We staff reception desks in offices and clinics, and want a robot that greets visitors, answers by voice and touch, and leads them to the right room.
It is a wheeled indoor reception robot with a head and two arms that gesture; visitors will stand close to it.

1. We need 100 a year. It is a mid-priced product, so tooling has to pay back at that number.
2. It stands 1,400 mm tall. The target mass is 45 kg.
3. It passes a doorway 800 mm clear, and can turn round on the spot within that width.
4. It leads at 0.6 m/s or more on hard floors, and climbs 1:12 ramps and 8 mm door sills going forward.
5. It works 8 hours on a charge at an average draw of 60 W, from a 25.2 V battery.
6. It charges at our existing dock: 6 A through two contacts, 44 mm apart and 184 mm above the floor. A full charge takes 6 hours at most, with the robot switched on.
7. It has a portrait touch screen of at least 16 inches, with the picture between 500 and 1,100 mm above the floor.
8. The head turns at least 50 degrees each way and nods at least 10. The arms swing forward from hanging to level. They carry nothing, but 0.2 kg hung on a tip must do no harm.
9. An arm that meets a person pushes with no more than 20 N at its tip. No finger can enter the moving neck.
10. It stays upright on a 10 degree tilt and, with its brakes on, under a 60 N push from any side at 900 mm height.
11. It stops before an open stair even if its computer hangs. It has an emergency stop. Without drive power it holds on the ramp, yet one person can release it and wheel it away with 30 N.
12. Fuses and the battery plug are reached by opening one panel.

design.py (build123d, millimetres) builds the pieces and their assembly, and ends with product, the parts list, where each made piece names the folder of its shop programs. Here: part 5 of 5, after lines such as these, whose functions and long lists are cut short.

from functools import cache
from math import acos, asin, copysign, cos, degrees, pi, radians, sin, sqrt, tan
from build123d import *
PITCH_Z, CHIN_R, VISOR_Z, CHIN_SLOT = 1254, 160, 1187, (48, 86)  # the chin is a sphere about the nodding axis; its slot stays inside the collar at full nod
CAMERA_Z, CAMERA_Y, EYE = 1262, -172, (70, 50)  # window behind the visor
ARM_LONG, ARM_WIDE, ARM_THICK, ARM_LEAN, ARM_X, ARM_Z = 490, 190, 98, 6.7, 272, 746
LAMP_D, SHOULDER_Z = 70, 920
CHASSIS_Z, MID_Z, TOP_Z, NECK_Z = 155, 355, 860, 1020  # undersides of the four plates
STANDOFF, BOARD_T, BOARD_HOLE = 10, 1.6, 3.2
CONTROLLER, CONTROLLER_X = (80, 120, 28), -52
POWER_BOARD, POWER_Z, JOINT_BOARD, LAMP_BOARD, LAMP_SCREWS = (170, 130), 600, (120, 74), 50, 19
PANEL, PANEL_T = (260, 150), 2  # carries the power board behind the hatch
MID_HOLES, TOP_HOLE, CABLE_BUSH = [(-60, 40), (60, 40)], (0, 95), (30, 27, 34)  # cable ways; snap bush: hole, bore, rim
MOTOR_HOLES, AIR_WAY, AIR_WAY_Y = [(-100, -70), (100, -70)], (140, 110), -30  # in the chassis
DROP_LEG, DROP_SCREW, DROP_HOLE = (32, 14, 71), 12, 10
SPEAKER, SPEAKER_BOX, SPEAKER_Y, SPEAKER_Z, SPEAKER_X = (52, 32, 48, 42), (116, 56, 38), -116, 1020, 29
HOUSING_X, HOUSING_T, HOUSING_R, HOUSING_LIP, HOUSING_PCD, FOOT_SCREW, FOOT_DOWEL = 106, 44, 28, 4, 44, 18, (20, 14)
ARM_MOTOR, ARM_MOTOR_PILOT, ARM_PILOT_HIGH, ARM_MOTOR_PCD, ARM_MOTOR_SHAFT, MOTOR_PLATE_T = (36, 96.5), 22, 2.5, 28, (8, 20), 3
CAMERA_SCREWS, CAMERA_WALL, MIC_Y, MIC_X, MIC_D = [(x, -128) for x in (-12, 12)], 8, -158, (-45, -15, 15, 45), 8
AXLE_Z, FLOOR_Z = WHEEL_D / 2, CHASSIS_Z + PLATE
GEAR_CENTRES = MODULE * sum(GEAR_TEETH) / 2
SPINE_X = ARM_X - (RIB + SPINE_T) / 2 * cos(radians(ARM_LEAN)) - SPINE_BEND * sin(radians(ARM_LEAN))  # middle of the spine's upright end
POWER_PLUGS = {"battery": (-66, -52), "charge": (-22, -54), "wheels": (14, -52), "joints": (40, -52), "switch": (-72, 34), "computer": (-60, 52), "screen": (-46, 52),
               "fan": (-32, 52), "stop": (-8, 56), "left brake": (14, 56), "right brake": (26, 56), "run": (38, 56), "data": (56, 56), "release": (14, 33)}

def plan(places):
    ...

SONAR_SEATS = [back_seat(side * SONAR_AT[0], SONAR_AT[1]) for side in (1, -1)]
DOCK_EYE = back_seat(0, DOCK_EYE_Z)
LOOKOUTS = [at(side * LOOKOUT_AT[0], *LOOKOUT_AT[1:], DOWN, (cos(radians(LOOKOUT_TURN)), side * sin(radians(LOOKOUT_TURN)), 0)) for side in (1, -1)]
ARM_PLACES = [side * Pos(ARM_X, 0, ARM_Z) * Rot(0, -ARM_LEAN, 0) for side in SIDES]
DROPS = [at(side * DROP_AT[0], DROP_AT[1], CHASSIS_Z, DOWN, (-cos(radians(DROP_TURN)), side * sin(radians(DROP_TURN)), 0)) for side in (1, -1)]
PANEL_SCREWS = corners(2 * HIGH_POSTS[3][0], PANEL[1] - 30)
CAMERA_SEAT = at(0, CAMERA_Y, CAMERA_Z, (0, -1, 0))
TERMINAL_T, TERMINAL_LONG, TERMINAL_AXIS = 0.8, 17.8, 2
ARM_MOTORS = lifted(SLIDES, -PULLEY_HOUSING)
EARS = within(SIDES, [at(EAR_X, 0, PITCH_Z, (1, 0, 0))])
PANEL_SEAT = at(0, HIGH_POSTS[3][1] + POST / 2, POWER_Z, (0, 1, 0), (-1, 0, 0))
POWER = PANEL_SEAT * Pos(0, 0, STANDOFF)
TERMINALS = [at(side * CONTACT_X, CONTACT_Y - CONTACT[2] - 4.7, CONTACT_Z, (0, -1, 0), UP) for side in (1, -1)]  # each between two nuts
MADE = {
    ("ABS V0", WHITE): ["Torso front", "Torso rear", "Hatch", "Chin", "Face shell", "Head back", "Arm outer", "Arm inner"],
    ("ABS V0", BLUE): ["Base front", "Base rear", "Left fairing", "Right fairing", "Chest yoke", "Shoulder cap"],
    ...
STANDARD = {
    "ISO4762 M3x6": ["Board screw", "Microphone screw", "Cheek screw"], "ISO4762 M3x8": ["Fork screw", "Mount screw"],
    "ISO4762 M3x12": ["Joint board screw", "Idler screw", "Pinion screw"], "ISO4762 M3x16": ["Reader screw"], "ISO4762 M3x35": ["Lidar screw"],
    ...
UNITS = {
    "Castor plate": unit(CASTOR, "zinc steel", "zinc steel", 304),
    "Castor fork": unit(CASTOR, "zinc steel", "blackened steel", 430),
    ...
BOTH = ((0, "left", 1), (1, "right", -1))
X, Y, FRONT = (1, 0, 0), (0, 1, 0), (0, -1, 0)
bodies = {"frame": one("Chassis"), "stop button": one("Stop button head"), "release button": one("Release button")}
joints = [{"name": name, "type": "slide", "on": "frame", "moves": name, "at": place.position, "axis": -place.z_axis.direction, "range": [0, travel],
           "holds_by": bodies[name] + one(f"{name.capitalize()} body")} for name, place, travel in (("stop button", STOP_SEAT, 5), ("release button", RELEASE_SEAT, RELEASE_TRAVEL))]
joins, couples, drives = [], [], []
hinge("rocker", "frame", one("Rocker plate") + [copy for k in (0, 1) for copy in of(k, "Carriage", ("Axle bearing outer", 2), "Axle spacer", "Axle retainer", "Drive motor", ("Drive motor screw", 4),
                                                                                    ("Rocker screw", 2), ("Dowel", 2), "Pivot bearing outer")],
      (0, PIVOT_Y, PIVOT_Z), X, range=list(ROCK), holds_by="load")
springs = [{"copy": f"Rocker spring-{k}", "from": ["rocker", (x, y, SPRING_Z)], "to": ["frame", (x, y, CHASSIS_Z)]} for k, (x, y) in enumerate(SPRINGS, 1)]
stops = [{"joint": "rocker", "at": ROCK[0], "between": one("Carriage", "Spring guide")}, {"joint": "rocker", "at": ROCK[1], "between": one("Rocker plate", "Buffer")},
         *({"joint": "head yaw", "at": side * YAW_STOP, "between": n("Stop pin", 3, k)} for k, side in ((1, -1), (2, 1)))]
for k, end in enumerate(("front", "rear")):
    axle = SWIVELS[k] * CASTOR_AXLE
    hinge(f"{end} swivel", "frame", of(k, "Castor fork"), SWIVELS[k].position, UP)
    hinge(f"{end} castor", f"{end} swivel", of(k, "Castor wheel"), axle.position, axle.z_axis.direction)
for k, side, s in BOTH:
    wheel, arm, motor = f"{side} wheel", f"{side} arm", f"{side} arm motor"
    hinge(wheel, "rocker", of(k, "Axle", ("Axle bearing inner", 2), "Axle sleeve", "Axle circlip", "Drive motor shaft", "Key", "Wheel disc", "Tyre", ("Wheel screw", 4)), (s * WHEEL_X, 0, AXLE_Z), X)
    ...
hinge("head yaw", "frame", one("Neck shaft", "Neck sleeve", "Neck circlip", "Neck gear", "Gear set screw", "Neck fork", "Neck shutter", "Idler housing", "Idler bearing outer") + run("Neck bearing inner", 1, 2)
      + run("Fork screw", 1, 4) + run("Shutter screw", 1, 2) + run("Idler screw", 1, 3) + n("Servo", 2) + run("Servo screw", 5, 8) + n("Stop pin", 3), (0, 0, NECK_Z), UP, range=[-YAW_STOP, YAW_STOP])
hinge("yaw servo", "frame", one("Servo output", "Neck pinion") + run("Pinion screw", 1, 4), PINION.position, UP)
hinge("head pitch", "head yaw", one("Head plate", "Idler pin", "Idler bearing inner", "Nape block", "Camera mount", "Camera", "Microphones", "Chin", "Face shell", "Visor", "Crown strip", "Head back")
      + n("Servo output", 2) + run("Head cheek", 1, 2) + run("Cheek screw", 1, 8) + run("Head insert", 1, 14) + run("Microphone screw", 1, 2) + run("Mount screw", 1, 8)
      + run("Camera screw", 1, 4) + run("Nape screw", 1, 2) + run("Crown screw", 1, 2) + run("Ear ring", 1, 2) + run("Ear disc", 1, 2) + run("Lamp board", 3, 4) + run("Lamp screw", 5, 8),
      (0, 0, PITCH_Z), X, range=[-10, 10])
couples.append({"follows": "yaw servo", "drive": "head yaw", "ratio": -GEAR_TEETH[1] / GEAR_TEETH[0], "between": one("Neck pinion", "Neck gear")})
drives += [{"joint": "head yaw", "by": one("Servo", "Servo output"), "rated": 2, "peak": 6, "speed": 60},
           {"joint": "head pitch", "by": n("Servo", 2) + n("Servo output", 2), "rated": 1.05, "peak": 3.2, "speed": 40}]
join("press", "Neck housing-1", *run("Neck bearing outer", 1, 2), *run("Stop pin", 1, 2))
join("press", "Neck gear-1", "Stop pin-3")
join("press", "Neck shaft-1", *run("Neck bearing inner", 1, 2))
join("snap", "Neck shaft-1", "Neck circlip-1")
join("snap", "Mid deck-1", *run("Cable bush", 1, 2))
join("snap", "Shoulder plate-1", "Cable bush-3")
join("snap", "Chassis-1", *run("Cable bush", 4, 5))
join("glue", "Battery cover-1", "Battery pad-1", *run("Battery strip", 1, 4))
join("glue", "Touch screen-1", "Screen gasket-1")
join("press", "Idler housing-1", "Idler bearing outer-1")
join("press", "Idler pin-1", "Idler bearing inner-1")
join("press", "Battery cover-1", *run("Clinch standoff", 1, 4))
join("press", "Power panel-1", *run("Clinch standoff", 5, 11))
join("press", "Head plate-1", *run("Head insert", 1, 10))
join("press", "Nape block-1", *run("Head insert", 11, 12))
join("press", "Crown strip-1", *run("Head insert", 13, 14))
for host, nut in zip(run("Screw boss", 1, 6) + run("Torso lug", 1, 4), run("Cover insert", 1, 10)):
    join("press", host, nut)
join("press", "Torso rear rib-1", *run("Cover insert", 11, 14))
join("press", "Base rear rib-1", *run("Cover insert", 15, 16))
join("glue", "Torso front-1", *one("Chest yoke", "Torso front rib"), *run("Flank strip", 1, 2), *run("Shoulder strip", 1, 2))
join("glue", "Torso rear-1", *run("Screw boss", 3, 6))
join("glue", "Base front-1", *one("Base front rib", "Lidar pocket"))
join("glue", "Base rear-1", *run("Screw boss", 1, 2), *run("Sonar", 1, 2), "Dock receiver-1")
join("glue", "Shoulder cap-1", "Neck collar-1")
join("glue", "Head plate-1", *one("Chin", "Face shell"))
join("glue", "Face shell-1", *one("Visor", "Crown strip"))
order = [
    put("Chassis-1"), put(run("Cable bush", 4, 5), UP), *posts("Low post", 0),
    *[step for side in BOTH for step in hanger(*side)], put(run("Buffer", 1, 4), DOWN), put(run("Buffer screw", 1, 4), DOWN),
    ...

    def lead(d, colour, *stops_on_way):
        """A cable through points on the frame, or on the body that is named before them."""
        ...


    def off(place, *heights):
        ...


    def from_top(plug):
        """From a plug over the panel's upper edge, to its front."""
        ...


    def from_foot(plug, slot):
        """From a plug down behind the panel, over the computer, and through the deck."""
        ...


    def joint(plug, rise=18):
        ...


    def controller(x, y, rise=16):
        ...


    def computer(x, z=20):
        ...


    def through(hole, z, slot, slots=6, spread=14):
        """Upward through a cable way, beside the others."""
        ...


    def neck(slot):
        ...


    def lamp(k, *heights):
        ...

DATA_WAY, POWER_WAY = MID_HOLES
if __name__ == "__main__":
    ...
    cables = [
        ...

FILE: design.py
        lead(3, "black", (9, -94, SPEAKER_Z + 8), (0, -94, SPEAKER_Z + 12), (-9, -94, SPEAKER_Z + 8)),
        lead(2.5, "green", *off(POWER * Pos(*POWER_PLUGS["battery"], BOARD_T) * Pos(0, -4, 0), 0, 10), (92, 144, 542), *off(PANEL_SEAT * Pos(*PANEL_SCREWS[0], PANEL_T), 14, 2.2)),
        lead(4, "black", *computer(22), (22, 52, 420), (12, 84, 760), *through(TOP_HOLE, TOP_Z, 5), (8, 60, 940), *neck(0), (3, -14, 1240), "head pitch", (0, -80, 1250), (0, -140, CAMERA_Z), *off(CAMERA_SEAT, -12, 0)),
        lead(3, "black", *computer(36), (34, 50, 420), (-2, 96, 760), *through(TOP_HOLE, TOP_Z, 1), (-4, 62, 948), *neck(1), (-8, -12, 1234), "head pitch", (-24, -80, 1228), (-30, -140, 1210), (-30, MIC_Y, VISOR_Z + 12), (-30, MIC_Y, VISOR_Z + BOARD_T)),
        lead(3, "orange", *joint("yaw"), (60, -30, 930), (82, -28, 1000), (82, -26, 1034), (66, -24, 1046), (GEAR_CENTRES, -22, 1043), (GEAR_CENTRES, -10.1, 1042)),
        lead(3, "orange", *joint("pitch"), (12, -16, 930), *neck(4), (14, 0, 1226), (33, 0, 1228), (34, 0, PITCH_Z - 10.1))]
    for k, side, s in BOTH:
        hole, ear = MOTOR_HOLES[1 - k], EARS[k] * Pos(0, -LAMP_BOARD / 2 - 8, 0)
        cables += [
            lead(6, "black", "rocker", (s * 70, -28, 106), (s * 78, -46, 110), "frame", (s * 96, -66, 130), (*hole, CHASSIS_Z - 4), (*hole, FLOOR_Z + 30),
                 (s * 70 - 20, -20, 270), (CONTROLLER_X + s * 34, 66, 314), *controller(s * 20, -35, 16)[::-1]),
            lead(3, "black", *from_top(f"{side} brake"), (-56, 50, 460), *through(DATA_WAY, MID_Z, 5 - k)[::-1], (s * 70 - 20, -20, 318), (s * 104, -62, 270), (hole[0], hole[1] - 7, FLOOR_Z + 30),
                 (hole[0], hole[1] - 7, CHASSIS_Z - 4), (s * 84, -66, 130), "rocker", (s * 40, -48, 120), (s * 20, -34, 108), (s * 20, -25, 106)),
            lead(3.5, "red", *from_foot("charge", 1 + 3 * k), (50 + s * 6, 80, 300), (26 + s * 14, 210, 280), *[(TERMINALS[k] * Pos(TERMINAL_LONG + x, 0, TERMINAL_AXIS)).position for x in (30, -8)]),
            lead(3, "grey", *off(SONAR_SEATS[k], -14, -26), (s * 44 - 32, 200, 316), *controller(s * 8 - 18, 42)[::-1]),
            lead(4, "red", *joint(f"{side} motor"), (s * 24, 32, 912), (s * 20, 52, SHOULDER_Z), *off(ARM_MOTORS[k] * Pos(-12, 0, -ARM_MOTOR[1]), -6)),
            lead(4, "grey", *joint(f"{side} encoder", 14), (s * 68, 4, 902), (s * 84, 0, 888), (s * (HOUSING_X - 10), 0, 886)),
            lead(3.5, "grey", *joint(f"{side} lamp"), (s * 60, -8, 914), (s * 76, 0, SHOULDER_Z), f"{side} arm", (s * 90, 0, SHOULDER_Z), (s * (SPINE_X - 6), 0, SHOULDER_Z), (s * (SPINE_X + 3), 0, SHOULDER_Z),
                 *[(ARM_PLACES[k] * Pos(x, 0, z)).position for x, z in ((17, 150), (22, 20))], *lamp(k, 12, 0)),
            lead(3.5, "grey", *joint("ears", 18 + 2 * s), (-12 + 2 * s, -16, 930), *neck(2 + k), (s * 4, 18, 1232), "head pitch", (s * 50, 44, 1226), (s * 88, 36, 1222), *off(ear, -44, -6),
                 *off(EARS[k] * Pos(0, -24.5, 0), 2.7), *lamp(k + 2, 8.6, 0))]
    cables.append(lead(3, "grey", *off(DOCK_EYE, -14, -24), (-8, 226, 262), (-36, 200, 312), *controller(0, 42)[::-1]))
    for k, (x, y) in enumerate(plan(LOOKOUTS)):  # a loop of slack lets the base's front come off
        cables.append(lead(3, "grey", *off(LOOKOUTS[k], 0, -12), (x, y + 36, 316), (x * 0.8, -110, 230), (x * 0.2 - 60, 0, 290), (x * 0.1 - 84, 84, 324), *controller(-28, 10 * k - 20)[::-1]))
    for k, (x, y) in enumerate(plan(DROPS)):
        cables.append(lead(3, "grey", (x, y, CHASSIS_Z - DROP_LEG[2]), (x, y, CHASSIS_Z), (x, y, FLOOR_Z + 20), (x * 0.8, y + 26, 290), (x * 0.2 - 66, y + 24, 328), *controller(-28, 10 * k)[::-1]))

    product = {
        "name": "Indoor reception robot",
        "yearly": 100,
        "pieces": {**{name: {"folder": name.lower().replace(" ", "_"), "material": material, "finish": finish} for (material, finish), names in MADE.items() for name in names},
                   **{name: {"bought": size} for size, names in STANDARD.items() for name in names}, **UNITS},
        "bodies": bodies, "joins": joins, "joints": joints, "stops": stops, "springs": springs, "couples": couples, "drives": drives, "cables": cables, "order": order,
        "rolls": {"along": FRONT, "wheels": [["left wheel", "Tyre-1"], ["right wheel", "Tyre-2"], ["rear castor", "Castor wheel-2"]]},
        "tools": [{"on": f"Arm outer-{k + 1}", "at": (ARM_PLACES[k] * Pos(0, 0, -ARM_LONG / 2)).position, "payload_kg": 0.2} for k in (0, 1)],
        "show": [{"move": {"roll": 450}, "seconds": 1.7},
                 {"light": True, "move": {"head yaw": 35, "head pitch": -10, "left arm": 70}, "seconds": 1.2},
                 {"move": {"head yaw": 20, "head pitch": 10, "left arm": 45}, "seconds": 0.7},
                 {"move": {"head yaw": -45, "head pitch": 0, "left arm": 0, "right arm": 75}, "seconds": 1.3},
                 {"move": {"head yaw": 0, "right arm": 0, "roll": 0}, "seconds": 1.7}],
        "spec": {"size": [None, None, 1400], "grams": 45000, "volts": 25.2, "watts": 60, "run_hours": 8}}
